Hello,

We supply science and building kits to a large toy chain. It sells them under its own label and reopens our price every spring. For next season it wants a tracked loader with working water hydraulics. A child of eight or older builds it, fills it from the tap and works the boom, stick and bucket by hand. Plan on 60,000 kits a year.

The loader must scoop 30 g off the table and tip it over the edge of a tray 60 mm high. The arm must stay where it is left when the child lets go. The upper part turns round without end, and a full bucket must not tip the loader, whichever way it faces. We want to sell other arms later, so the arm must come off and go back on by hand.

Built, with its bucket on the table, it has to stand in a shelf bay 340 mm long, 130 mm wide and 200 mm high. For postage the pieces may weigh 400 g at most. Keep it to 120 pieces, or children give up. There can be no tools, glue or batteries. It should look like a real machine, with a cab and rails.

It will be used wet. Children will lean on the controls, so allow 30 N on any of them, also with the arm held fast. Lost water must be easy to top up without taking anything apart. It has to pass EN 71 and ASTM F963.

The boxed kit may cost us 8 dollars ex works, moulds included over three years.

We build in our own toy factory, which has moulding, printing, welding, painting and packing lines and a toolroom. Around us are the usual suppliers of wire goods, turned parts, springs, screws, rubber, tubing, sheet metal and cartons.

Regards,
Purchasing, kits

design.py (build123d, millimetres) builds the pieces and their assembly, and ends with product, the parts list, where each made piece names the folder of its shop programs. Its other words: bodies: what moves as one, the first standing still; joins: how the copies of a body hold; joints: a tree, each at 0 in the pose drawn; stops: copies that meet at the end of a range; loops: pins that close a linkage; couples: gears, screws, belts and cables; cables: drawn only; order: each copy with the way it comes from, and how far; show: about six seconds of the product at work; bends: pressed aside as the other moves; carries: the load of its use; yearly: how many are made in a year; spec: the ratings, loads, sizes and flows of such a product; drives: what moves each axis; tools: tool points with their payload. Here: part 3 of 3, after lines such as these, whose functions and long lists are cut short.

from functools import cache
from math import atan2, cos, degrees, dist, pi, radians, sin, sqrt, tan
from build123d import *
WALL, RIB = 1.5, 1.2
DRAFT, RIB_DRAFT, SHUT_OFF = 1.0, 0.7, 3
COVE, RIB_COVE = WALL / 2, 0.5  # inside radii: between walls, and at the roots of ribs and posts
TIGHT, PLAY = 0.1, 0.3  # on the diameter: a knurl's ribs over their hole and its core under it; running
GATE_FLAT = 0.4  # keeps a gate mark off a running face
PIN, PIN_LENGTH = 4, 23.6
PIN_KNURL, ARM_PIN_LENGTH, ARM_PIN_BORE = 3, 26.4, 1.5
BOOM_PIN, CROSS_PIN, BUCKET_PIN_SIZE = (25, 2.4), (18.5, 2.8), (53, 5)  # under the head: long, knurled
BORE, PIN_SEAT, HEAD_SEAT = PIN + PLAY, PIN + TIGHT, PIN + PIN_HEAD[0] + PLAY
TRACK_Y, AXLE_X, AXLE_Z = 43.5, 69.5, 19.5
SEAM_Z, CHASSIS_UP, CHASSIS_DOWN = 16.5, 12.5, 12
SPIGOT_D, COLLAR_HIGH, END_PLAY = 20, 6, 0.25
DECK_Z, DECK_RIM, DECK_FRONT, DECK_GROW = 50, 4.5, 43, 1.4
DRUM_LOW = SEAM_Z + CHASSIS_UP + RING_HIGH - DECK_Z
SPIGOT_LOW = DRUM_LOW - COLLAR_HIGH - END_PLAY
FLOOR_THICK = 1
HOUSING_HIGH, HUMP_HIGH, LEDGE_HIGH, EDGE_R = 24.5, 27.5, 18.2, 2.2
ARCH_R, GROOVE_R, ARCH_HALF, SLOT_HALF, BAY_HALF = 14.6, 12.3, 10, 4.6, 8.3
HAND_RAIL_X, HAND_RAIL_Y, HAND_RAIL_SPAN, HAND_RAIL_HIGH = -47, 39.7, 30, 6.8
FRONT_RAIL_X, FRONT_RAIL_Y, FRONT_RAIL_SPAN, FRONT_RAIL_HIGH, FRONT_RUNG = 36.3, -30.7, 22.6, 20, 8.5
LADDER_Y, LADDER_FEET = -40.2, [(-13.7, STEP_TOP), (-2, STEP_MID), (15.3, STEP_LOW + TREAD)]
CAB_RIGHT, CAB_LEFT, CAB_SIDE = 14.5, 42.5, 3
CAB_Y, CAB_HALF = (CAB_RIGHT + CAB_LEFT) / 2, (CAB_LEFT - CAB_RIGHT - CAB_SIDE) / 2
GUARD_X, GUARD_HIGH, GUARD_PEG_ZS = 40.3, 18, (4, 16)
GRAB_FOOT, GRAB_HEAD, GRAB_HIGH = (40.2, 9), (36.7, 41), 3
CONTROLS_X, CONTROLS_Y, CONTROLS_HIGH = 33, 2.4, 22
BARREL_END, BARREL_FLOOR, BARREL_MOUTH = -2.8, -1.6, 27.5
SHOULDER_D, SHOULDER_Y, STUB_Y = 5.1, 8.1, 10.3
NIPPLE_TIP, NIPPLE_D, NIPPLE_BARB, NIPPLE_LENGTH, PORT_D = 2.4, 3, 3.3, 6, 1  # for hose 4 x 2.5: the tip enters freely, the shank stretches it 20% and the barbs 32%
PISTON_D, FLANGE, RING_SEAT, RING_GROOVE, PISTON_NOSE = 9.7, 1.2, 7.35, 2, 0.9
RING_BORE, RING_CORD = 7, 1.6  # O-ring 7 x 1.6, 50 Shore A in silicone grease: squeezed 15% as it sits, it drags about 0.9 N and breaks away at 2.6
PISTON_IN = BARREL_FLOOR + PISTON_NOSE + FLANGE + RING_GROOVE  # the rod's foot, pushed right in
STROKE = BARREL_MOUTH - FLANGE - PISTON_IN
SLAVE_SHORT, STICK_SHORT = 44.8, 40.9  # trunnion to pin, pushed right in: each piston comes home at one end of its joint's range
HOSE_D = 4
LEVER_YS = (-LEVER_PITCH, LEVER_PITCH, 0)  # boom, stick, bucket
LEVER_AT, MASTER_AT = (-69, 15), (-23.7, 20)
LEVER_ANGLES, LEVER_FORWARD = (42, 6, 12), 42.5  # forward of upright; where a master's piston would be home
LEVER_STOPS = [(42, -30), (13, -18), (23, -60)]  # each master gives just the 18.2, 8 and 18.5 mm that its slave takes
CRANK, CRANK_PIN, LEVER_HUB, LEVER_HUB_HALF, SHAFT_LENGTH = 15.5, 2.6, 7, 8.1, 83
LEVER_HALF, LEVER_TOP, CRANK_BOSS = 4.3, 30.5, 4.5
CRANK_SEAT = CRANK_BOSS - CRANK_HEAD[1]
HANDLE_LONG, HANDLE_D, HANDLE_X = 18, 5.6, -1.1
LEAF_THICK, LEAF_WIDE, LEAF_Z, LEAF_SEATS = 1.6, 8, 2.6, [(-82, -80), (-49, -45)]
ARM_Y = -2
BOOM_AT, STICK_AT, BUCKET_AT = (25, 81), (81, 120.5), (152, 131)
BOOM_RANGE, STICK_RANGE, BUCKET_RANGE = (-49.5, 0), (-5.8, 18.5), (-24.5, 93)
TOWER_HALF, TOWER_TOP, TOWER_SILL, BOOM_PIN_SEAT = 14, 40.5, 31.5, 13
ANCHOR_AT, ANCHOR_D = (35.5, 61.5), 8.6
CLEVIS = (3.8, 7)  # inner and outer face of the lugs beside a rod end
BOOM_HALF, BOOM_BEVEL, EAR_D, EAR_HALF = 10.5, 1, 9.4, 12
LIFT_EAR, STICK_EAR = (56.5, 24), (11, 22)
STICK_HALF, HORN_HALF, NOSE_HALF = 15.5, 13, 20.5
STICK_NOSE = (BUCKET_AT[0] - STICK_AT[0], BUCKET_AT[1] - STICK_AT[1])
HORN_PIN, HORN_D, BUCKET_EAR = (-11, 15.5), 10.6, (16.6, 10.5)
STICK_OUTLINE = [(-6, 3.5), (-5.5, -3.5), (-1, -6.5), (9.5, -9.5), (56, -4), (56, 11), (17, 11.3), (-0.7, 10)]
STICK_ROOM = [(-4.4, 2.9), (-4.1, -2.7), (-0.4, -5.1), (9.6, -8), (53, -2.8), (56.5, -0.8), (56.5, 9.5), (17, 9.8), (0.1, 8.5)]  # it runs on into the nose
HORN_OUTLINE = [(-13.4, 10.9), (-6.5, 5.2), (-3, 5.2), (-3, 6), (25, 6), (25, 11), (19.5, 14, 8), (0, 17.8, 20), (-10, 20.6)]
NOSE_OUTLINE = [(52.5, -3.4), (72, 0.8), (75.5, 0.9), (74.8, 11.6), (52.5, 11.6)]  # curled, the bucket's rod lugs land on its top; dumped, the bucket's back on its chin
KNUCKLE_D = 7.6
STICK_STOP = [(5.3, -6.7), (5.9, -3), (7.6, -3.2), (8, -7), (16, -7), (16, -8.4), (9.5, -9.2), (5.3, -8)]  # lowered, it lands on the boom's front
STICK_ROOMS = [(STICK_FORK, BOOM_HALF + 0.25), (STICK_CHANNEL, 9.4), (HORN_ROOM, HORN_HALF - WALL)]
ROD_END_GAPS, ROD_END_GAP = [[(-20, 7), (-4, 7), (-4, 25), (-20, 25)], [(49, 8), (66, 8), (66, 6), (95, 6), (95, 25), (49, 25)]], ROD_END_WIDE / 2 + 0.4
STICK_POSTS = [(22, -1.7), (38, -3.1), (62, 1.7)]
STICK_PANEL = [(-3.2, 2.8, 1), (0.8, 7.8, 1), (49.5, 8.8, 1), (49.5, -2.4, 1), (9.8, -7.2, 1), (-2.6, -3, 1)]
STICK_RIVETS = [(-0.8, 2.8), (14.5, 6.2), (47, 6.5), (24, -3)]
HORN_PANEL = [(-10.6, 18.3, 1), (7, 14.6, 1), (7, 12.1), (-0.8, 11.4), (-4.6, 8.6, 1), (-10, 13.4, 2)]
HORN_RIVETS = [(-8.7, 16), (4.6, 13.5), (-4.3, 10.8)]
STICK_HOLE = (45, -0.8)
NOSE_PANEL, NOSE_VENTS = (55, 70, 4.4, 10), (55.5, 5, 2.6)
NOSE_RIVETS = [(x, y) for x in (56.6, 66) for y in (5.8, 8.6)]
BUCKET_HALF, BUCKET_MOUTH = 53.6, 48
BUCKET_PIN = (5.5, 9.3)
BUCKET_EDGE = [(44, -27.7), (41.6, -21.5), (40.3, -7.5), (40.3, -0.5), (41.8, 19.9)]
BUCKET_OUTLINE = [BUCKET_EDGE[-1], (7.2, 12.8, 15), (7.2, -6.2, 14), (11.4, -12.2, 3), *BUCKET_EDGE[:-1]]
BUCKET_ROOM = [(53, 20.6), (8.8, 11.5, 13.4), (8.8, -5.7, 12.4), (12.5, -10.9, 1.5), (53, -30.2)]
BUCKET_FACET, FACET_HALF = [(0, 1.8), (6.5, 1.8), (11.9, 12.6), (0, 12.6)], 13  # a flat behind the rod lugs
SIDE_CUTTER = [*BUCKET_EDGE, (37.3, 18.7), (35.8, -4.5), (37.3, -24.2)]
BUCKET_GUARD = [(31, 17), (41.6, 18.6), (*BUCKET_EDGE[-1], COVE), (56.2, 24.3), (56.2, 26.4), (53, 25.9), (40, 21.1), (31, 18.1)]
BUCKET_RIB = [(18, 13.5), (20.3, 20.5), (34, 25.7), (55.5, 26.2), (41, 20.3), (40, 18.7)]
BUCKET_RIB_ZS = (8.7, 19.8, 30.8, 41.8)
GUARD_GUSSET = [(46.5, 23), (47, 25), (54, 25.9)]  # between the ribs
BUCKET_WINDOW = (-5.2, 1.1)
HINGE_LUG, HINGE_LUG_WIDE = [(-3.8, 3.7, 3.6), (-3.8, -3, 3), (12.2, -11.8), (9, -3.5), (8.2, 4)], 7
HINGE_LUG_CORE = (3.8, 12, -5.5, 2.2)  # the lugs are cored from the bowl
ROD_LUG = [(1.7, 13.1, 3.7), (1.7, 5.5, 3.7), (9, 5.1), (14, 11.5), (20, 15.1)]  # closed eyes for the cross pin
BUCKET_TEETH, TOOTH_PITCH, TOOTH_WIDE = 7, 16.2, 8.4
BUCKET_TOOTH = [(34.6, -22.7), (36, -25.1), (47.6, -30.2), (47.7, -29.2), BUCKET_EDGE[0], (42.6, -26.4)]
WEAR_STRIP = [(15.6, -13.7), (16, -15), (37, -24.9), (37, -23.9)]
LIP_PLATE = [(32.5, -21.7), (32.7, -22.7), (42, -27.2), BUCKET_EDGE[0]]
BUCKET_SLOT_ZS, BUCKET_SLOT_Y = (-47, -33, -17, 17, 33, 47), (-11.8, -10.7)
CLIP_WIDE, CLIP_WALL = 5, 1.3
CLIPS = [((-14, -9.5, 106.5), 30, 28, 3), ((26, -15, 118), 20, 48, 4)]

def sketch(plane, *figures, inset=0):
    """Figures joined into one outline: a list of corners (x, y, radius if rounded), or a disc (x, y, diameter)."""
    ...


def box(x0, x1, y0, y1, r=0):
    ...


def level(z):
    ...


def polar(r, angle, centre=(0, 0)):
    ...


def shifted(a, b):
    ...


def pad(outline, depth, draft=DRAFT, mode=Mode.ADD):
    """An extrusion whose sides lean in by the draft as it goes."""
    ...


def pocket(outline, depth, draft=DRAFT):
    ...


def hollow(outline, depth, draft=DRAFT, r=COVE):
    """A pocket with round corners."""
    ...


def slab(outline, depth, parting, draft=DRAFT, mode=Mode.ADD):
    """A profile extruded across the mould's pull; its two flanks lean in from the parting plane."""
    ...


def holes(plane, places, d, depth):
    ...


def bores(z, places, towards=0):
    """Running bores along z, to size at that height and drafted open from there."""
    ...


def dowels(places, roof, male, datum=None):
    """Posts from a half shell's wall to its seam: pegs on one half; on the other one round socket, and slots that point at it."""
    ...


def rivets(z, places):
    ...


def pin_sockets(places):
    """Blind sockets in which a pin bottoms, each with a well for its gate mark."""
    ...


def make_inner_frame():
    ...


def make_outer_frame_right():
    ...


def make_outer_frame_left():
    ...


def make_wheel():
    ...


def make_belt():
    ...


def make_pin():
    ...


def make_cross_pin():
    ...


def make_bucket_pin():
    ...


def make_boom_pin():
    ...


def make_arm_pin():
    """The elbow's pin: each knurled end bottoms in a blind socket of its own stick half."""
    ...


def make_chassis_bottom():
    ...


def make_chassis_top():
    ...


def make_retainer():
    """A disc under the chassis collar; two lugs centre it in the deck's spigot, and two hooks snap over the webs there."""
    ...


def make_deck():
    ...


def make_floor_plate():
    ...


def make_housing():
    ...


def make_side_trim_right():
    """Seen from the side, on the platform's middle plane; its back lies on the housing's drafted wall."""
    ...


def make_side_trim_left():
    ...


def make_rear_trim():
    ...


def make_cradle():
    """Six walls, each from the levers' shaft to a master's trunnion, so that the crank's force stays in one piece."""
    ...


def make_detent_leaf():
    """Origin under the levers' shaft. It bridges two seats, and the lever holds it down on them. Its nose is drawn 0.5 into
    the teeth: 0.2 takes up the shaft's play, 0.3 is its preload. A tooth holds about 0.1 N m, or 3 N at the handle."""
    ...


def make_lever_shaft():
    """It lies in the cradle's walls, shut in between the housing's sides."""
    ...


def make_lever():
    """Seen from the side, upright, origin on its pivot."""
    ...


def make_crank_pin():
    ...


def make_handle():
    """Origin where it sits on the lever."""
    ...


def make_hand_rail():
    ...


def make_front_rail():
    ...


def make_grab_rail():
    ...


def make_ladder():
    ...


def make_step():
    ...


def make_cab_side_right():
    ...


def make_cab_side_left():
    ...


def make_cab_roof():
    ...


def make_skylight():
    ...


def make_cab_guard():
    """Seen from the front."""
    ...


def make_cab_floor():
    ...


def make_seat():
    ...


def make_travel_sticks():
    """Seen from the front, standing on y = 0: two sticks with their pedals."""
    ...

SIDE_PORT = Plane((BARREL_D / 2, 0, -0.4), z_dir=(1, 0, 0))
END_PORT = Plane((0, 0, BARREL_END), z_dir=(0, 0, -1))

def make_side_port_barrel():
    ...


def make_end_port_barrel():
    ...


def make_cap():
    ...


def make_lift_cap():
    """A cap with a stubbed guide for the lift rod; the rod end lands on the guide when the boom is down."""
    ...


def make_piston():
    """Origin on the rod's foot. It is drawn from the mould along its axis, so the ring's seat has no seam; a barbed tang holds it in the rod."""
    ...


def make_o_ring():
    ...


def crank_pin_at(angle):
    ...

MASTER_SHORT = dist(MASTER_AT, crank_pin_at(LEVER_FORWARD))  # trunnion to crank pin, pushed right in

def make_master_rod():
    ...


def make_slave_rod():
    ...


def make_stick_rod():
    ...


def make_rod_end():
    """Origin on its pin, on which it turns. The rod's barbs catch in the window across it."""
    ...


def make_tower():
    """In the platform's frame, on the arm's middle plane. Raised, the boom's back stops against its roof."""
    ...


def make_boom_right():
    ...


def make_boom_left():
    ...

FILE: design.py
def stick_half(male):
    """Origin on the elbow. It forks over the boom's head; the bucket cylinder lies in its open top."""
    roof, horn = STICK_HALF - WALL, (*HORN_PIN, HORN_D)
    pad(sketch(level(0), STICK_OUTLINE), STICK_HALF)
    chamfer(edges().group_by(Axis.Z)[-1], 0.7)
    pad(sketch(level(0), HORN_OUTLINE, horn), HORN_HALF)
    pad(sketch(level(0), NOSE_OUTLINE), NOSE_HALF)
    chamfer(edges().group_by(Axis.Z)[-1], 0.7)
    pad(sketch(level(0), (*STICK_NOSE, KNUCKLE_D)), NOSE_HALF)
    hollow(sketch(level(0), STICK_ROOM), roof)
    hollow(sketch(level(0), NOSE_OUTLINE, inset=WALL), NOSE_HALF - WALL)
    for cut, (outline, depth) in zip((pocket, pocket, hollow), STICK_ROOMS):
        cut(sketch(level(0), outline), depth, SHUT_OFF)
    pad(sketch(level(roof + 0.2), STICK_STOP), BAY_HALF - roof - 0.2, RIB_DRAFT)
    # bearing bosses
    pad(sketch(level(roof + 0.2), (0, 0, 7.4)), BOOM_HALF + 0.25 - roof - 0.2, RIB_DRAFT)
    pad(sketch(level(HORN_HALF - 0.5), (*BUCKET_EAR, 7)), BAY_HALF - HORN_HALF + 0.5, RIB_DRAFT)
    pad(sketch(level(roof + 0.2), box(BUCKET_EAR[0] - 3.6, BUCKET_EAR[0] + 3.6, BUCKET_EAR[1] - 3.6, BUCKET_EAR[1] + 1.4)), HORN_HALF - roof - 1, 0)
    pad(sketch(level(NOSE_HALF - 1), (*STICK_NOSE, KNUCKLE_D - 0.6)), 1 - NOSE_HALF, RIB_DRAFT)
    pocket(sketch(level(0), *ROD_END_GAPS), ROD_END_GAP, SHUT_OFF)
    dowels(STICK_POSTS[:2], roof, male)
    dowels(STICK_POSTS[2:], NOSE_HALF - WALL, male, STICK_POSTS[0])
    holes(level(0), [(0, 0)], PIN_SEAT, ARM_PIN_LENGTH / 2)
    pin_sockets([HORN_PIN])
    pocket(sketch(level(PIN_LENGTH / 2 - PIN_KNURL), (*HORN_PIN, PIN_SEAT)), PIN_KNURL - PIN_LENGTH / 2, -RIB_DRAFT)
    bores(STUB_Y + GATE_FLAT, [BUCKET_EAR], BAY_HALF - 1)
    bores(NOSE_HALF, [STICK_NOSE])
    # panels, rivets and vents
    pocket(sketch(level(STICK_HALF), STICK_PANEL), -0.3, 0)
    rivets(STICK_HALF - 0.3, STICK_RIVETS)
    pocket(sketch(level(HORN_HALF), HORN_PANEL), -0.3, 0)
    rivets(HORN_HALF - 0.3, HORN_RIVETS)
    holes(level(STICK_HALF), [STICK_HOLE], 2.6, -WALL)
    x, count, pitch = NOSE_VENTS
    pocket(sketch(level(NOSE_HALF), box(*NOSE_PANEL, 0.8), *[box(x + k * pitch, x + k * pitch + 1.2, -1 + 0.55 * k, 3.4) for k in range(count)]), -0.3, 0)
    rivets(NOSE_HALF - 0.3, NOSE_RIVETS)


def make_stick_right():
    with BuildPart() as half:
        stick_half(male=True)
    return half.part


def make_stick_left():
    with BuildPart() as half:
        stick_half(male=False)
        mirror(about=Plane.XY, mode=Mode.REPLACE)
    return half.part


LUG_FACE = NOSE_HALF + 0.3 + HINGE_LUG_WIDE
BUCKET_SOCKET = BUCKET_PIN_SIZE[0] + PLAY - LUG_FACE  # the hinge pin comes from the left and ends blind in the right lug


def bucket_room():
    with BuildPart() as room:
        slab(sketch(level(WALL - BUCKET_HALF), BUCKET_ROOM), 2 * (BUCKET_HALF - WALL), Plane((BUCKET_MOUTH, 0, 0), z_dir=(-1, 0, 0)))
        fillet([e for end in faces().filter_by(lambda f: abs(f.normal_at().Z) > 0.99) for e in end.edges() if e.center().X < BUCKET_MOUTH], COVE)
        x0, x1, *ys = HINGE_LUG_CORE
        pad(sketch(Plane.YZ.offset(x1), *[box(*ys, s * (LUG_FACE - HINGE_LUG_WIDE + WALL), s * (LUG_FACE - WALL)) for s in (-1, 1)]), x0 - x1)
    return room.part


def bucket_ribs(root, half):
    """The eight ribs where they stand on that line of the bucket's top, rounded into it, and no wider than what they stand on."""
    mouth = Plane((BUCKET_MOUTH, 0, 0), z_dir=(-1, 0, 0))
    sunk, top = [(x, y - 1) for x, y in reversed(root)], 30
    with BuildPart(mode=Mode.PRIVATE) as rib:
        pad(sketch(level(-2), [*[(x, y - 0.03) for x, y in root], *sunk]), 4, 0)
        slab(sketch(level(-0.9), [(root[0][0], top), (root[-1][0], top), *sunk]), 1.8, mouth, RIB_DRAFT)
        fillet([e for e in edges() if 0.3 < abs(e.center().Z) < 1.5 and e.center().Y < top - 1 and abs((e % 0).X) > 0.5], RIB_COVE)
    with BuildPart(mode=Mode.PRIVATE) as ribs:
        add([Pos(0, 0, s * z) * rib.part for z in BUCKET_RIB_ZS for s in (-1, 1)])
        slab(sketch(level(-half), BUCKET_RIB), 2 * half, mouth, RIB_DRAFT, Mode.INTERSECT)
    return ribs.part


def make_bucket():
    """Origin on its hinge. The mould opens along x."""
    mouth = Plane((BUCKET_MOUTH, 0, 0), z_dir=(-1, 0, 0))
    back = Plane((BUCKET_PIN[0], 0, 0), z_dir=(-1, 0, 0))
    inner = LUG_FACE - HINGE_LUG_WIDE
    with BuildPart() as bucket:
        slab(sketch(level(-BUCKET_HALF), BUCKET_OUTLINE), 2 * BUCKET_HALF, mouth)
        pocket(sketch(level(-FACET_HALF), BUCKET_FACET), 2 * FACET_HALF, 0)
        for s in (-1, 1):
            slab(sketch(level(min(s * inner, s * LUG_FACE)), HINGE_LUG), HINGE_LUG_WIDE, Plane.ZY, RIB_DRAFT)
            slab(sketch(level(min(s * z for z in CLEVIS)), ROD_LUG), CLEVIS[1] - CLEVIS[0], back, RIB_DRAFT)
            for a, b in zip(BUCKET_RIB_ZS, BUCKET_RIB_ZS[1:]):
                slab(sketch(level(s * (a + b) / 2 - RIB / 2), GUARD_GUSSET), RIB, mouth, RIB_DRAFT)
        add(bucket_room(), mode=Mode.SUBTRACT)
        # lip plate, teeth, and wear strips under the floor
        slab(sketch(level(1 - BUCKET_HALF), LIP_PLATE), 2 * BUCKET_HALF - 2, mouth)
        for k in range(BUCKET_TEETH):
            z = (k - (BUCKET_TEETH - 1) / 2) * TOOTH_PITCH
            slab(sketch(level(z - TOOTH_WIDE / 2), BUCKET_TOOTH), TOOTH_WIDE, mouth, 2)
            if k % 2:
                slab(sketch(level(z - TOOTH_WIDE / 2 + 0.6), WEAR_STRIP), TOOTH_WIDE - 1.2, mouth)
        # side cutters and spill guard
        for s in (-1, 1):
            slab(sketch(level(s * BUCKET_HALF - 0.5), SIDE_CUTTER), 1, mouth, RIB_DRAFT)
        guard = BUCKET_RIB_ZS[-1] + 1
        slab(sketch(level(-guard), BUCKET_GUARD), 2 * guard, mouth, RIB_DRAFT)
        # ribs: from the bowl's top on over the guard
        (x0, y0, _), (x1, y1) = BUCKET_OUTLINE[1], BUCKET_EDGE[-1]
        add(bucket_ribs([(x, y0 + (y1 - y0) * (x - x0) / (x1 - x0)) for x in (BUCKET_RIB[0][0], BUCKET_GUARD[-1][0] + 1)], BUCKET_HALF))
        add(bucket_ribs(BUCKET_GUARD[:3:-1], guard))
        # window for the stick's nose, and the slots along the floor
        pocket(sketch(Plane.YZ.offset(-3), box(*BUCKET_WINDOW, -inner, inner)), 14.5, RIB_DRAFT)
        pocket(sketch(Plane.YZ.offset(7), *[box(*BUCKET_SLOT_Y, z - 3.3, z + 3.3) for z in BUCKET_SLOT_ZS]), 8, 0)
        holes(level(BUCKET_SOCKET), [(0, 0)], PIN_SEAT, -2 * LUG_FACE)
        holes(level(-CLEVIS[1] - 1), [BUCKET_PIN], PIN_SEAT, 2 * CLEVIS[1] + 2)
    return bucket.part


def hose_clip(count):
    """A flat ring that is sprung over its hoses, which lie side by side along y."""
    inner, outer = count * HOSE_D / 2, count * HOSE_D / 2 + CLIP_WALL
    r = HOSE_D / 2
    pad(sketch(level(0), box(-r - CLIP_WALL, r + CLIP_WALL, -outer, outer, 2.6), box(-r, -r - CLIP_WALL - 0.7, -outer + 2.5, outer - 5.5)), CLIP_WIDE / 2, 0)
    pad(sketch(level(0), box(-r - CLIP_WALL - 0.4, r + CLIP_WALL + 0.4, -outer - 0.4, outer + 0.4, 3)), RIB / 2, 0)  # a bead round its middle
    pocket(sketch(level(0), box(-r, r, -inner, inner, 1.6), box(0, r + 3, -1.5, 1.5)), CLIP_WIDE / 2, 0)
    mirror(about=Plane.XY)


def make_small_clip():
    with BuildPart() as clip:
        hose_clip(CLIPS[0][-1])
    return clip.part


def make_large_clip():
    with BuildPart() as clip:
        hose_clip(CLIPS[1][-1])
    return clip.part


# ---- Places: the sizes above run forward, to the left and up; the machine stands heading along +y
HEADING = Rot(0, 0, 90)


def world(forward, left, up):
    return [-left, forward, up]


def placed(forward, left, up):
    return Location(world(forward, left, up)) * HEADING


UP, DOWN, RIGHT, LEFT, AHEAD, BEHIND = world(0, 0, 1), world(0, 0, -1), world(0, -1, 0), world(0, 1, 0), world(1, 0, 0), world(-1, 0, 0)


def point(at, y=ARM_Y):
    return world(at[0], y, at[1])


def side_view(at, y=ARM_Y, turn=0):
    """The place of a piece that is drawn from the side."""
    return Location(Plane(point(at, y), x_dir=AHEAD, z_dir=RIGHT)) * Rot(0, 0, turn)


class Cylinder:
    """A cylinder in its place, from its trunnion to its rod's pin."""

    def __init__(self, trunnion, eye, y, short=SLAVE_SHORT, port_up=True):
        self.trunnion, self.eye, self.y = trunnion, eye, y
        self.length = dist(trunnion, eye)
        self.out = self.length - short
        ahead, up = (eye[0] - trunnion[0]) / self.length, (eye[1] - trunnion[1]) / self.length
        self.way, across = world(ahead, 0, up), Vector(world(-up, 0, ahead))
        self.barrel = Location(Plane(point(trunnion, y), x_dir=across * (1 if (across.Z > 0) == port_up else -1), z_dir=self.way))
        self.cap = self.barrel * Pos(0, 0, BARREL_MOUTH)
        self.rod = self.barrel * Pos(0, 0, PISTON_IN + self.out)
        self.ring = self.rod * Pos(0, 0, -RING_GROOVE / 2)
        self.end = self.barrel * Pos(0, 0, self.length)

    def nipple(self, port, height):
        """A point on the port's axis, and the way out."""
        tip = Plane(self.barrel * Location(port.offset(height)))
        return list(tip.origin), list(tip.z_dir)


ON_DECK = (0, DECK_Z)
DECK, CAB = placed(0, 0, DECK_Z), placed(0, CAB_Y, DECK_Z)
PIVOT = shifted(LEVER_AT, ON_DECK)

LEVERS = [side_view(PIVOT, y, -angle) for y, angle in zip(LEVER_YS, LEVER_ANGLES)]
MASTERS = [Cylinder(shifted(MASTER_AT, ON_DECK), shifted(crank_pin_at(angle), ON_DECK), y, MASTER_SHORT) for y, angle in zip(LEVER_YS, LEVER_ANGLES)]
SLAVES = [
    Cylinder(shifted(BOOM_AT, LIFT_EAR), ANCHOR_AT, ARM_Y, port_up=False),
    Cylinder(shifted(BOOM_AT, STICK_EAR), shifted(STICK_AT, HORN_PIN), ARM_Y, STICK_SHORT),
    Cylinder(shifted(STICK_AT, BUCKET_EAR), shifted(BUCKET_AT, BUCKET_PIN), ARM_Y),
]
WHEELS = [(x, y) for y in (-TRACK_Y, TRACK_Y) for x in (-AXLE_X, AXLE_X)]
HALF_TURN = Rot(0, 180, 0)
FRONT_VIEW = Location(Plane.YZ)
CLIP_PLACES = [placed(*at) * Rot(0, -rise, 0) * Rot(lean, 0, 0) * Rot(0, 90, 0) for at, rise, lean, _ in CLIPS]
GRAB_MIDDLE = [(foot + head) / 2 for foot, head in zip(GRAB_FOOT, GRAB_HEAD)]
GRAB_LEAN = degrees(atan2(GRAB_HEAD[1] - GRAB_FOOT[1], GRAB_HEAD[0] - GRAB_FOOT[0]))

if __name__ == "__main__":
    inner_frame, wheel, belt, axle_pin, cross_pin = make_inner_frame(), make_wheel(), make_belt(), make_pin(), make_cross_pin()
    lever, handle, crank_pin, leaf, hand_rail = make_lever(), make_handle(), make_crank_pin(), make_detent_leaf(), make_hand_rail()
    side_barrel, end_barrel, cap, piston, ring = make_side_port_barrel(), make_end_port_barrel(), make_cap(), make_piston(), make_o_ring()
    master_rod, slave_rod, rod_end = make_master_rod(), make_slave_rod(), make_rod_end()
    assembly = Compound(children=[
        placed(0, 0, SEAM_Z) * make_chassis_top(),  # Chassis top-1
        placed(0, 0, SEAM_Z) * Rot(180, 0, 0) * make_chassis_bottom(),  # Chassis bottom-1
        side_view((0, AXLE_Z), -TRACK_Y) * HALF_TURN * inner_frame,  # Inner track frame-1
        side_view((0, AXLE_Z), TRACK_Y) * inner_frame,  # Inner track frame-2
        side_view((0, AXLE_Z), -TRACK_Y) * make_outer_frame_right(),  # Right track frame-1
        side_view((0, AXLE_Z), TRACK_Y) * HALF_TURN * make_outer_frame_left(),  # Left track frame-1
        *[side_view((x, AXLE_Z), y) * axle_pin for x, y in WHEELS],  # Axle
        *[side_view((x, AXLE_Z), y, 90) * wheel for x, y in WHEELS],  # Track wheel
        *[side_view((0, AXLE_Z), y) * belt for y in (-TRACK_Y, TRACK_Y)],  # Track belt
        DECK * make_deck(),  # Deck-1
        DECK * Pos(0, 0, SPIGOT_LOW) * make_retainer(),  # Slew retainer-1
        DECK * make_floor_plate(),  # Floor plate-1
        DECK * make_cradle(),  # Cradle-1
        DECK * make_housing(),  # Housing-1
        DECK * make_rear_trim(),  # Rear trim-1
        side_view(ON_DECK, 0) * make_side_trim_right(),  # Right trim-1
        side_view(ON_DECK, 0) * HALF_TURN * make_side_trim_left(),  # Left trim-1
        *[side_view((HAND_RAIL_X, DECK_Z + HOUSING_HIGH), y) * hand_rail for y in (-HAND_RAIL_Y, HAND_RAIL_Y)],  # Hand rail
        DECK * make_step(),  # Step-1
        side_view(ON_DECK, LADDER_Y) * make_ladder(),  # Ladder-1
        DECK * Pos(FRONT_RAIL_X, FRONT_RAIL_Y, FLOOR_THICK) * FRONT_VIEW * make_front_rail(),  # Front rail-1
        CAB * make_cab_floor(),  # Cab floor-1
        CAB * make_seat(),  # Seat-1
        CAB * Pos(CONTROLS_X, 0, FLOOR_THICK + 2 * WALL) * FRONT_VIEW * make_travel_sticks(),  # Cab controls-1
        side_view(ON_DECK, CAB_RIGHT) * make_cab_side_right(),  # Right cab side-1
        side_view(ON_DECK, CAB_LEFT) * make_cab_side_left(),  # Left cab side-1
        CAB * Pos(GUARD_X, 0, 0) * FRONT_VIEW * make_cab_guard(),  # Cab guard-1
        CAB * make_skylight(),  # Cab front-1
        CAB * make_cab_roof(),  # Cab roof-1
        side_view(shifted(GRAB_MIDDLE, ON_DECK), CAB_LEFT + CAB_SIDE / 2, GRAB_LEAN) * Rot(-90, 0, 0) * make_grab_rail(),  # Grab rail-1
        *[DECK * Pos(LEVER_AT[0], y, LEAF_Z) * leaf for y in LEVER_YS],  # Detent leaf
        side_view(PIVOT, 0) * make_lever_shaft(),  # Lever shaft-1
        *[place * lever for place in LEVERS],  # Lever
        *[place * Location((HANDLE_X, LEVER_TOP, 0), (-90, 0, 0)) * handle for place in LEVERS],  # Handle
        *[place * Pos(0, CRANK, -CRANK_SEAT) * crank_pin for place in LEVERS],  # Crank pin
        *[c.barrel * side_barrel for c in (*MASTERS, SLAVES[0])],  # Side-port barrel
        *[c.barrel * end_barrel for c in SLAVES[1:]],  # End-port barrel
        *[c.cap * cap for c in (*MASTERS, *SLAVES[1:])],  # Cylinder cap
        SLAVES[0].cap * make_lift_cap(),  # Lift cap-1
        *[c.rod * piston for c in (*MASTERS, *SLAVES)],  # Piston
        *[c.ring * ring for c in (*MASTERS, *SLAVES)],  # O-ring
        *[c.rod * master_rod for c in MASTERS],  # Master rod
        *[c.rod * slave_rod for c in SLAVES[::2]],  # Slave rod
        SLAVES[1].rod * make_stick_rod(),  # Stick rod-1
        *[c.end * rod_end for c in SLAVES],  # Rod end
        side_view(ANCHOR_AT, ARM_Y + CLEVIS[1] - 0.1) * cross_pin,  # Cross pin-1
        side_view(SLAVES[2].eye, ARM_Y + CLEVIS[1] + 0.02) * cross_pin,  # Cross pin-2
        side_view(SLAVES[1].eye) * axle_pin,  # Horn pin-1
        DECK * Pos(0, ARM_Y, 0) * make_tower(),  # Tower-1
        side_view(BOOM_AT) * make_boom_right(),  # Right boom half-1
        side_view(BOOM_AT) * make_boom_left(),  # Left boom half-1
        side_view(STICK_AT) * make_stick_right(),  # Right stick half-1
        side_view(STICK_AT) * make_stick_left(),  # Left stick half-1
        side_view(BOOM_AT, ARM_Y + BOOM_PIN_SEAT) * make_boom_pin(),  # Boom pin-1
        side_view(STICK_AT) * make_arm_pin(),  # Arm pin-1
        side_view(BUCKET_AT) * make_bucket(),  # Bucket-1
        side_view(BUCKET_AT, ARM_Y + LUG_FACE + 0.02) * make_bucket_pin(),  # Bucket pin-1
        CLIP_PLACES[0] * make_small_clip(),  # Small hose clip-1
        CLIP_PLACES[1] * make_large_clip(),  # Large hose clip-1
    ])

# ---- Product
def copies(name, *numbers):
    return [f"{name}-{n}" for n in numbers or (1,)]


def moulded(folder, finish, material="ABS", **more):
    return {"folder": folder, "material": material, "finish": finish, **more}


def put(names, way, travel=40):
    return {"put": [names] if isinstance(names, str) else names, "from": list(way), "travel": travel}


def hinge(name, on, moves, at, **more):
    return {"name": name, "type": "hinge", "on": on, "moves": moves, "at": at, "axis": RIGHT, **more}


GREY, DARK, WHITE, BLUE = "#4b4c4c plastic", "#383936 plastic", "#f6f6f6 plastic", "#0a55b4 translucent plastic"
HOSE_BLUE, ACETAL = "#0f96dc plastic", "acetal (POM)"
AXES = ("boom", "stick", "bucket")
CYLINDERS = [*MASTERS, *SLAVES]
BARRELS = [*copies("Side-port barrel", 1, 2, 3, 4), *copies("End-port barrel", 1, 2)]
CAPS = [*copies("Cylinder cap", 1, 2, 3), "Lift cap-1", *copies("Cylinder cap", 4, 5)]
RODS = [*copies("Master rod", 1, 2, 3), "Slave rod-1", "Stick rod-1", "Slave rod-2"]
ROD_ENDS = copies("Rod end", 1, 2, 3)
CYLINDER_NAMES = [f"{axis} {kind}" for kind in ("master", "slave") for axis in AXES]
LEVER_RANGES = [[angle - end for end in ends] for angle, ends in zip(LEVER_ANGLES, LEVER_STOPS)]
CYLINDER_ON = ["platform"] * 3 + ["boom", "boom", "stick"]
CYLINDER_PUSHES = [f"{axis} lever" for axis in AXES] + ["platform", "stick", "bucket"]
ARM_STOPS = [  # for each axis and end: the copies that meet there
    [(BOOM_RANGE[0], ["Rod end-1", "Lift cap-1"]), (BOOM_RANGE[1], ["Right boom half-1", "Tower-1"])],
    [(end, ["Right stick half-1", "Right boom half-1"]) for end in STICK_RANGE],
    [(end, ["Bucket-1", "Right stick half-1"]) for end in BUCKET_RANGE],
]


def slave_travel(k, angle):
    """How far a slave's rod has come out when its axis has turned by that angle."""
    slave = SLAVES[k]
    pivot, arm, anchor = [(BOOM_AT, LIFT_EAR, slave.eye), (STICK_AT, HORN_PIN, slave.trunnion), (BUCKET_AT, BUCKET_PIN, slave.trunnion)][k]
    return dist(anchor, polar(dist((0, 0), arm), degrees(atan2(arm[1], arm[0])) + angle, pivot)) - slave.length


# a master has its cylinder's own stroke, which its lever ends sooner; a slave has what the arm's stops leave it
CYLINDER_RANGES = [[-c.out, STROKE - c.out] for c in MASTERS] + [sorted(slave_travel(k, end) for end, _ in ARM_STOPS[k]) for k in range(3)]


def cylinder_steps(k):
    """Ring on the piston, piston in the rod, both into the barrel, then the cap; a slave gets its rod end."""
    way, n = CYLINDERS[k].way, k + 1
    steps = [
        {"group": f"plunger {n}", "steps": [{"put": [f"Piston-{n}"]}, put(f"O-ring-{n}", way, 12), put(RODS[k], way, 12)]},
        {"put": [BARRELS[k]]}, put(f"@plunger {n}", way), put(CAPS[k], way, 50),
    ]
    if k >= 3:
        steps.append(put(ROD_ENDS[k - 3], way, 30))
    if k < 3:
        steps += [put(f"Lever-{n}", way, 30), put(f"Crank pin-{n}", LEFT, 15)]
    return {"group": CYLINDER_NAMES[k], "steps": steps}


def track_steps(n, frame, way):
    ends = (2 * n - 1, 2 * n)
    return {"group": f"track {n}", "steps": [
        {"put": [f"Inner track frame-{n}"]}, put(copies("Axle", *ends), way), put(copies("Track wheel", *ends), way), put(frame, way),
        {"put": [f"Track belt-{n}"], "in_place": "wound"},  # a closed loop, stretched over the wheels from the side
    ]}


def in_clip(k, slot, way=1):
    """Where a hose lies in that slot of a clip."""
    place = Plane(CLIP_PLACES[k] * Pos(0, (slot - (CLIPS[k][-1] - 1) / 2) * HOSE_D, 0))
    return ["platform", list(place.origin), list(place.z_dir * way)]


def via(body, at, way):
    return [body, world(*at), world(*way)]


# The slack for the arm's travel lies past the large clip: in the boom hose's bow, the stick hose's curl and the bucket hose's arch over the horn.
ROUTES = [
    [via("platform", (-23, -20, 98), (3, 5, 10)), in_clip(0, 0), in_clip(1, 0), via("platform", (45, -34, 103), (8, -5, -10)), via("boom", (68, -25, 93), (10, 8, -3)), via("boom", (95, -5, 88), (1, 8, 9))],
    [via("platform", (-19, 14, 94), (1, -10, 6)), in_clip(0, 2), in_clip(1, 3), via("platform", (51, -22, 147), (7, -3, 8)), via("platform", (72, -31, 157), (10, -4, -1)), via("platform", (83, -40, 139), (-1, 0, -10)),
     via("platform", (58, -30, 120), (-10, 5, -1)), in_clip(1, 1, -1), via("platform", (12, -10, 107), (-3, 5, -8)), via("boom", (15, -5, 97), (7, 3, -6))],
    [via("platform", (-20, -3, 96), (3, -4, 10)), in_clip(0, 1), in_clip(1, 2), via("platform", (36, -27, 135), (1, -3, 10)), via("boom", (50, -19, 152), (10, 8, -1)), via("stick", (75.5, -2, 140), (3, 1.5, -10))],
]
SLAVE_PORTS = (SIDE_PORT, END_PORT, END_PORT)


def passage(k, *heights):
    """The way from a master's port to its slave's, through the points at those heights on both nipples."""
    leaves = [[f"{AXES[k]} master barrel", *MASTERS[k].nipple(SIDE_PORT, h)] for h in heights]
    arrives = [[f"{AXES[k]} slave barrel", at, [-v for v in way]] for h in reversed(heights) for at, way in [SLAVES[k].nipple(SLAVE_PORTS[k], h)]]
    return [*leaves, *ROUTES[k], *arrives]


def hose(k):
    return {"d": HOSE_D, "finish": HOSE_BLUE, "through": passage(k, 1, NIPPLE_LENGTH)}


def water(k):
    """The column of water in a hose, from piston to piston: it is what carries the stroke."""
    master, slave = MASTERS[k], SLAVES[k]
    face = Pos(0, 0, BARREL_FLOOR - PISTON_IN)
    start = [f"{AXES[k]} master rod", list((master.rod * face).position), [-v for v in master.way]]
    end = [f"{AXES[k]} slave rod", list((slave.rod * face).position), slave.way]
    return {"d": 0.8, "finish": HOSE_BLUE, "through": [start, *passage(k, -2, NIPPLE_LENGTH), end]}


product = {
    "name": "Water-hydraulic tracked loader, toy construction kit",
    "yearly": 60000,
    "pieces": {
        "Chassis top": moulded("chassis_top", GREY),
        "Chassis bottom": moulded("chassis_bottom", GREY),
        "Inner track frame": moulded("inner_frame", GREY),
        "Right track frame": moulded("outer_frame_right", GREY),
        "Left track frame": moulded("outer_frame_left", GREY),
        "Axle": moulded("pin", GREY, ACETAL),
        "Track wheel": moulded("wheel", DARK),
        "Track belt": moulded("belt", "#141414 rubber", "TPE"),
        "Deck": moulded("deck", GREY),
        "Slew retainer": moulded("retainer", GREY, ACETAL),
        "Floor plate": moulded("floor_plate", WHITE),
        "Cradle": moulded("cradle", WHITE),
        "Housing": moulded("housing", WHITE),
        "Rear trim": moulded("rear_trim", GREY),
        "Right trim": moulded("side_trim_right", GREY),
        "Left trim": moulded("side_trim_left", GREY),
        "Hand rail": moulded("hand_rail", DARK),
        "Step": moulded("step", DARK),
        "Ladder": moulded("ladder", DARK),
        "Front rail": moulded("front_rail", DARK),
        "Cab floor": moulded("cab_floor", DARK),
        "Seat": moulded("seat", DARK),
        "Cab controls": moulded("travel_sticks", DARK),
        "Right cab side": moulded("cab_side_right", WHITE),
        "Left cab side": moulded("cab_side_left", WHITE),
        "Cab guard": moulded("cab_guard", DARK),
        "Cab front": moulded("skylight", WHITE),
        "Cab roof": moulded("cab_roof", DARK),
        "Grab rail": moulded("grab_rail", DARK),
        "Detent leaf": moulded("detent_leaf", DARK, ACETAL, flexible=True),
        "Lever shaft": moulded("lever_shaft", DARK, ACETAL),
        "Lever": moulded("lever", DARK),
        "Handle": moulded("handle", WHITE),
        "Crank pin": moulded("crank_pin", DARK, ACETAL),
        "Side-port barrel": moulded("side_port_barrel", BLUE, "PC"),
        "End-port barrel": moulded("end_port_barrel", BLUE, "PC"),
        "Cylinder cap": moulded("cap", WHITE),
        "Lift cap": moulded("lift_cap", WHITE),
        "Piston": moulded("piston", WHITE, ACETAL),
        "O-ring": {"bought": f"ORING {RING_BORE}x{RING_CORD}, 50 Shore A, silicone-greased", "material": "rubber NBR"},
        "Master rod": moulded("master_rod", WHITE),
        "Slave rod": moulded("slave_rod", WHITE),
        "Stick rod": moulded("stick_rod", WHITE),
        "Rod end": moulded("rod_end", WHITE),
        "Horn pin": moulded("pin", GREY, ACETAL),
        "Cross pin": moulded("cross_pin", WHITE, ACETAL),
        "Tower": moulded("tower", DARK),
        "Right boom half": moulded("boom_right", DARK),
        "Left boom half": moulded("boom_left", DARK),
        "Right stick half": moulded("stick_right", DARK),
        "Left stick half": moulded("stick_left", DARK),
        "Boom pin": moulded("boom_pin", DARK, ACETAL),
        "Arm pin": moulded("arm_pin", DARK, ACETAL),
        "Bucket": moulded("bucket", DARK),
        "Bucket pin": moulded("bucket_pin", DARK, ACETAL),
        "Small hose clip": moulded("small_clip", DARK),
        "Large hose clip": moulded("large_clip", DARK),
    },
    "bodies": {
        "undercarriage": ["Chassis top-1"],
        **{f"wheel {n}": [f"Track wheel-{n}"] for n in (1, 2, 3, 4)},
        "platform": [
            *[f"{name}-1" for name in ("Deck", "Slew retainer", "Floor plate", "Cradle", "Lever shaft", "Housing", "Rear trim", "Right trim", "Left trim", "Step", "Ladder", "Front rail", "Cab floor", "Seat", "Cab controls")],
            *[f"{name}-1" for name in ("Right cab side", "Left cab side", "Cab guard", "Cab front", "Cab roof", "Grab rail", "Tower", "Boom pin", "Cross pin")],
            "Small hose clip-1", "Large hose clip-1",
            *copies("Hand rail", 1, 2), *copies("Detent leaf", 1, 2, 3),
        ],
        "boom": ["Right boom half-1", "Left boom half-1"],
        "stick": ["Right stick half-1", "Left stick half-1", "Arm pin-1", "Horn pin-1"],
        "bucket": ["Bucket-1", "Bucket pin-1", "Cross pin-2"],
        **{f"{axis} lever": [f"Lever-{n}", f"Handle-{n}", f"Crank pin-{n}"] for n, axis in enumerate(AXES, 1)},
        **{f"{name} barrel": [BARRELS[k], CAPS[k]] for k, name in enumerate(CYLINDER_NAMES)},
        **{f"{name} rod": [RODS[k], f"Piston-{k + 1}", f"O-ring-{k + 1}", *([ROD_ENDS[k - 3]] if k >= 3 else [])] for k, name in enumerate(CYLINDER_NAMES)},
    },
    # every pressed peg and pin is knurled; the lever shaft and the detent leaves are shut in, and need no join
    "joins": [
        *[[a, b, "press"] for a, b in [
            ("Chassis bottom-1", "Chassis top-1"), ("Right track frame-1", "Inner track frame-1"), ("Left track frame-1", "Inner track frame-2"),
            *[(f"Inner track frame-{n}", f"Chassis {half}-1") for n in (1, 2) for half in ("top", "bottom")],
            *[(f"Axle-{n}", f"Inner track frame-{(n + 1) // 2}") for n in (1, 2, 3, 4)],
            *[(f"Axle-{n}", "Right track frame-1" if n < 3 else "Left track frame-1") for n in (1, 2, 3, 4)],
            *[(f"{name}-1", "Deck-1") for name in ("Floor plate", "Cradle", "Housing", "Step", "Front rail", "Cab floor", "Right cab side", "Left cab side", "Tower")],
            *[(name, "Housing-1") for name in ("Rear trim-1", "Right trim-1", "Left trim-1", "Hand rail-1", "Hand rail-2")],
            ("Ladder-1", "Step-1"), ("Seat-1", "Cab floor-1"), ("Cab controls-1", "Cab floor-1"), ("Grab rail-1", "Left cab side-1"),
            *[(f"{name}-1", f"{side} cab side-1") for name in ("Cab guard", "Cab front", "Cab roof") for side in ("Right", "Left")],
            *[pair for n in (1, 2, 3) for pair in ((f"Handle-{n}", f"Lever-{n}"), (f"Crank pin-{n}", f"Lever-{n}"))],
            ("Right boom half-1", "Left boom half-1"), ("Right stick half-1", "Left stick half-1"), ("Boom pin-1", "Tower-1"), ("Cross pin-1", "Tower-1"),
            *[(name, f"{side} stick half-1") for name in ("Arm pin-1", "Horn pin-1") for side in ("Right", "Left")], ("Bucket pin-1", "Bucket-1"), ("Cross pin-2", "Bucket-1"),
        ]],
        *[[cap_name, barrel_name, "snap"] for cap_name, barrel_name in zip(CAPS, BARRELS)],
        *[[f"Piston-{k + 1}", RODS[k], "snap"] for k in range(6)],
        *[[end, rod_name, "snap"] for end, rod_name in zip(ROD_ENDS, RODS[3:])],
        *[[name, "Deck-1", "snap"] for name in ("Slew retainer-1", "Housing-1", "Tower-1")],
    ],
    "joints": [
        *[hinge(f"wheel {n}", "undercarriage", f"wheel {n}", world(x, y, AXLE_Z)) for n, (x, y) in enumerate(WHEELS, 1)],
        {"name": "slew", "type": "hinge", "on": "undercarriage", "moves": "platform", "at": [0, 0, DECK_Z + DRUM_LOW - COLLAR_HIGH / 2], "axis": UP},
        # the water carries each link back to its lever's detent; the ring's drag holds only a share
        hinge("boom", "platform", "boom", point(BOOM_AT), range=BOOM_RANGE, holds_by=["O-ring-4", BARRELS[3]]),
        hinge("stick", "boom", "stick", point(STICK_AT), range=STICK_RANGE, holds_by=["O-ring-5", BARRELS[4]]),
        hinge("bucket", "stick", "bucket", point(BUCKET_AT), range=BUCKET_RANGE, holds_by=["O-ring-6", BARRELS[5]]),
        *[hinge(f"{axis} lever", "platform", f"{axis} lever", point(PIVOT, y), range=LEVER_RANGES[k], holds_by=[f"Detent leaf-{k + 1}", f"Lever-{k + 1}"]) for k, (axis, y) in enumerate(zip(AXES, LEVER_YS))],
        *[hinge(f"{name} swing", on, f"{name} barrel", point(c.trunnion, c.y)) for name, on, c in zip(CYLINDER_NAMES, CYLINDER_ON, CYLINDERS)],
        *[{"name": name, "type": "slide", "on": f"{name} barrel", "moves": f"{name} rod", "at": list(c.cap.position), "axis": c.way, "range": ends} for name, c, ends in zip(CYLINDER_NAMES, CYLINDERS, CYLINDER_RANGES)],
    ],
    "stops": [
        *[{"joint": axis, "at": end, "between": pair} for axis, stops in zip(AXES, ARM_STOPS) for end, pair in stops],
        *[{"joint": f"{axis} slave", "at": slave_travel(k, end), "between": pair} for k, axis in enumerate(AXES) for end, pair in ARM_STOPS[k]],
        *[{"joint": f"{axis} lever", "at": end, "between": [f"Lever-{k + 1}", "Cradle-1"]} for k, axis in enumerate(AXES) for end in LEVER_RANGES[k]],
    ],
    "loops": [{"between": [f"{name} rod", pushes], "at": point(c.eye, c.y), "axis": RIGHT} for name, pushes, c in zip(CYLINDER_NAMES, CYLINDER_PUSHES, CYLINDERS)],
    "couples": [
        *[{"follows": f"{axis} master", "drive": f"{axis} slave", "ratio": -1, "cable": True} for axis in AXES],
        *[{"follows": f"wheel {2 * n}", "drive": f"wheel {2 * n - 1}", "between": [f"Track wheel-{2 * n}", f"Track wheel-{2 * n - 1}"], "belt": f"Track belt-{n}"} for n in (1, 2)],
    ],
    "bends": [[f"Detent leaf-{n}", f"Lever-{n}"] for n in (1, 2, 3)],
    # The boom is lifted by pressure (rated at 1.4 bar, peak 3), stick and bucket by suction (0.75 bar, 0.95 at most). With 30 g the handle takes 6.5 N.
    "drives": [
        {"joint": f"{axis} slave", "by": [BARRELS[k], f"Piston-{k + 1}"], "rated": rated, "peak": peak, "speed": 15}
        for k, axis, rated, peak in zip((3, 4, 5), AXES, (10, 5, 5), (22, 6.5, 6.5))
    ],
    "tools": [{"on": "Bucket-1", "at": point(shifted(BUCKET_AT, (21, -15))), "payload_kg": 0.03}],
    "carries": [{"on": ["Bucket-1"], "newtons": 0.5}],
    # No electrics. Three bought hoses 4 x 2.5 of soft polyurethane (PVC's softener would craze the barrels), each from a master's barb to its slave's.
    # They are cut to 185, 305 and 185. Past the large clip the boom and bucket hoses have 103 each, where the arm right down spans 90 and 97;
    # going round the horn, the bucket hose then draws the clips a few millimetres forward, for which the bundle's arch has 10 to give.
    "cables": [*map(hose, range(3)), *map(water, range(3))],
    "order": [
        {"put": ["Chassis top-1"]}, put("Deck-1", UP), put("Slew retainer-1", DOWN), put("Chassis bottom-1", DOWN),
        track_steps(1, "Right track frame-1", RIGHT), put("@track 1", RIGHT), track_steps(2, "Left track frame-1", LEFT), put("@track 2", LEFT),
        put("Cradle-1", UP), put(copies("Detent leaf", 1, 2, 3), UP),
        # Each master is pushed home under water and drawn full before it goes in. Hoses and water have no steps here
        *[step for k in range(3) for step in (cylinder_steps(k), put(f"@{CYLINDER_NAMES[k]}", UP))],
        put("Lever shaft-1", RIGHT, 90), put("Housing-1", UP, 60),
        *[put(f"Handle-{n}", world(sin(radians(angle)), 0, cos(radians(angle))), 12) for n, angle in enumerate(LEVER_ANGLES, 1)],
        put("Rear trim-1", BEHIND), put("Right trim-1", RIGHT), put("Left trim-1", LEFT), put(copies("Hand rail", 1, 2), UP),
        put("Floor plate-1", UP), put("Cab floor-1", UP), put("Seat-1", UP), put("Cab controls-1", UP),
        {"group": "cab", "steps": [{"put": ["Right cab side-1"]}, put("Cab guard-1", LEFT), put("Cab front-1", LEFT), put("Left cab side-1", LEFT), put("Grab rail-1", LEFT), put("Cab roof-1", UP)]},
        put("@cab", UP, 70),
        # Each slave gets its hose while it is loose, and is pumped in a cup of water until no air comes.
        {"group": "arm", "steps": [
            {"put": ["Left boom half-1"]},
            cylinder_steps(3), put("@boom slave", RIGHT), cylinder_steps(4), put("@stick slave", RIGHT), put("Right boom half-1", RIGHT),
            put("Left stick half-1", LEFT), put(["Arm pin-1", "Horn pin-1"], RIGHT), cylinder_steps(5), put("@bucket slave", RIGHT), put("Right stick half-1", RIGHT),
            put("Bucket-1", AHEAD), put("Bucket pin-1", LEFT, 90), put("Cross pin-2", LEFT, 70),
            put("Tower-1", BEHIND), put("Boom pin-1", LEFT), put("Cross pin-1", LEFT),
        ]},
        put("@arm", UP, 80), put("Step-1", UP), put("Ladder-1", UP), put("Front rail-1", UP),
        # With the slaves home (boom down, stick up, bucket curled) and the levers on their back stops, the full hoses go on the masters' upright nipples.
        # A circuit is bled or topped up there in the same way, with nothing taken apart.
        put("Small hose clip-1", UP), put("Large hose clip-1", UP),
    ],
    "show": [
        {"move": {"boom": -49, "stick": -5.5, "bucket": 76}, "seconds": 1.5},
        {"move": {"wheel 1": -90, "wheel 3": -90}, "seconds": 0.6},
        {"move": {"bucket": 92}, "seconds": 0.5},
        {"move": {"boom": -0.5, "stick": 18, "bucket": 35}, "seconds": 1.4},
        {"move": {"slew": 90}, "seconds": 0.9},
        {"move": {"stick": 0, "bucket": -24}, "seconds": 0.8},
        {"move": {"slew": 0, "bucket": 0}, "seconds": 0.9},
    ],
    "spec": {
        "grams": 335,
        "size": [115, None, None],
        "use": "toy",
        # A child's full force on a handle. At a lever's ends the cradle takes it; with the arm held it makes 8 bar, and 16 with the middle lever right back.
        "loads": [*[{"in": name, "bar": 16} for name in BARRELS], *[{"joint": f"{axis} lever", "newtons": 30} for axis in AXES]],
        "flows": [
            {"of": "water", "bar": 2, "bore": 1, "in": c.nipple(port, NIPPLE_LENGTH - 1.5)[0], "out": list((c.barrel * Pos(3.6, 0, BARREL_FLOOR + (PISTON_NOSE + c.out) / 2)).position)}
            for c, port in zip(CYLINDERS, (SIDE_PORT,) * 3 + SLAVE_PORTS)
        ],
    },
}
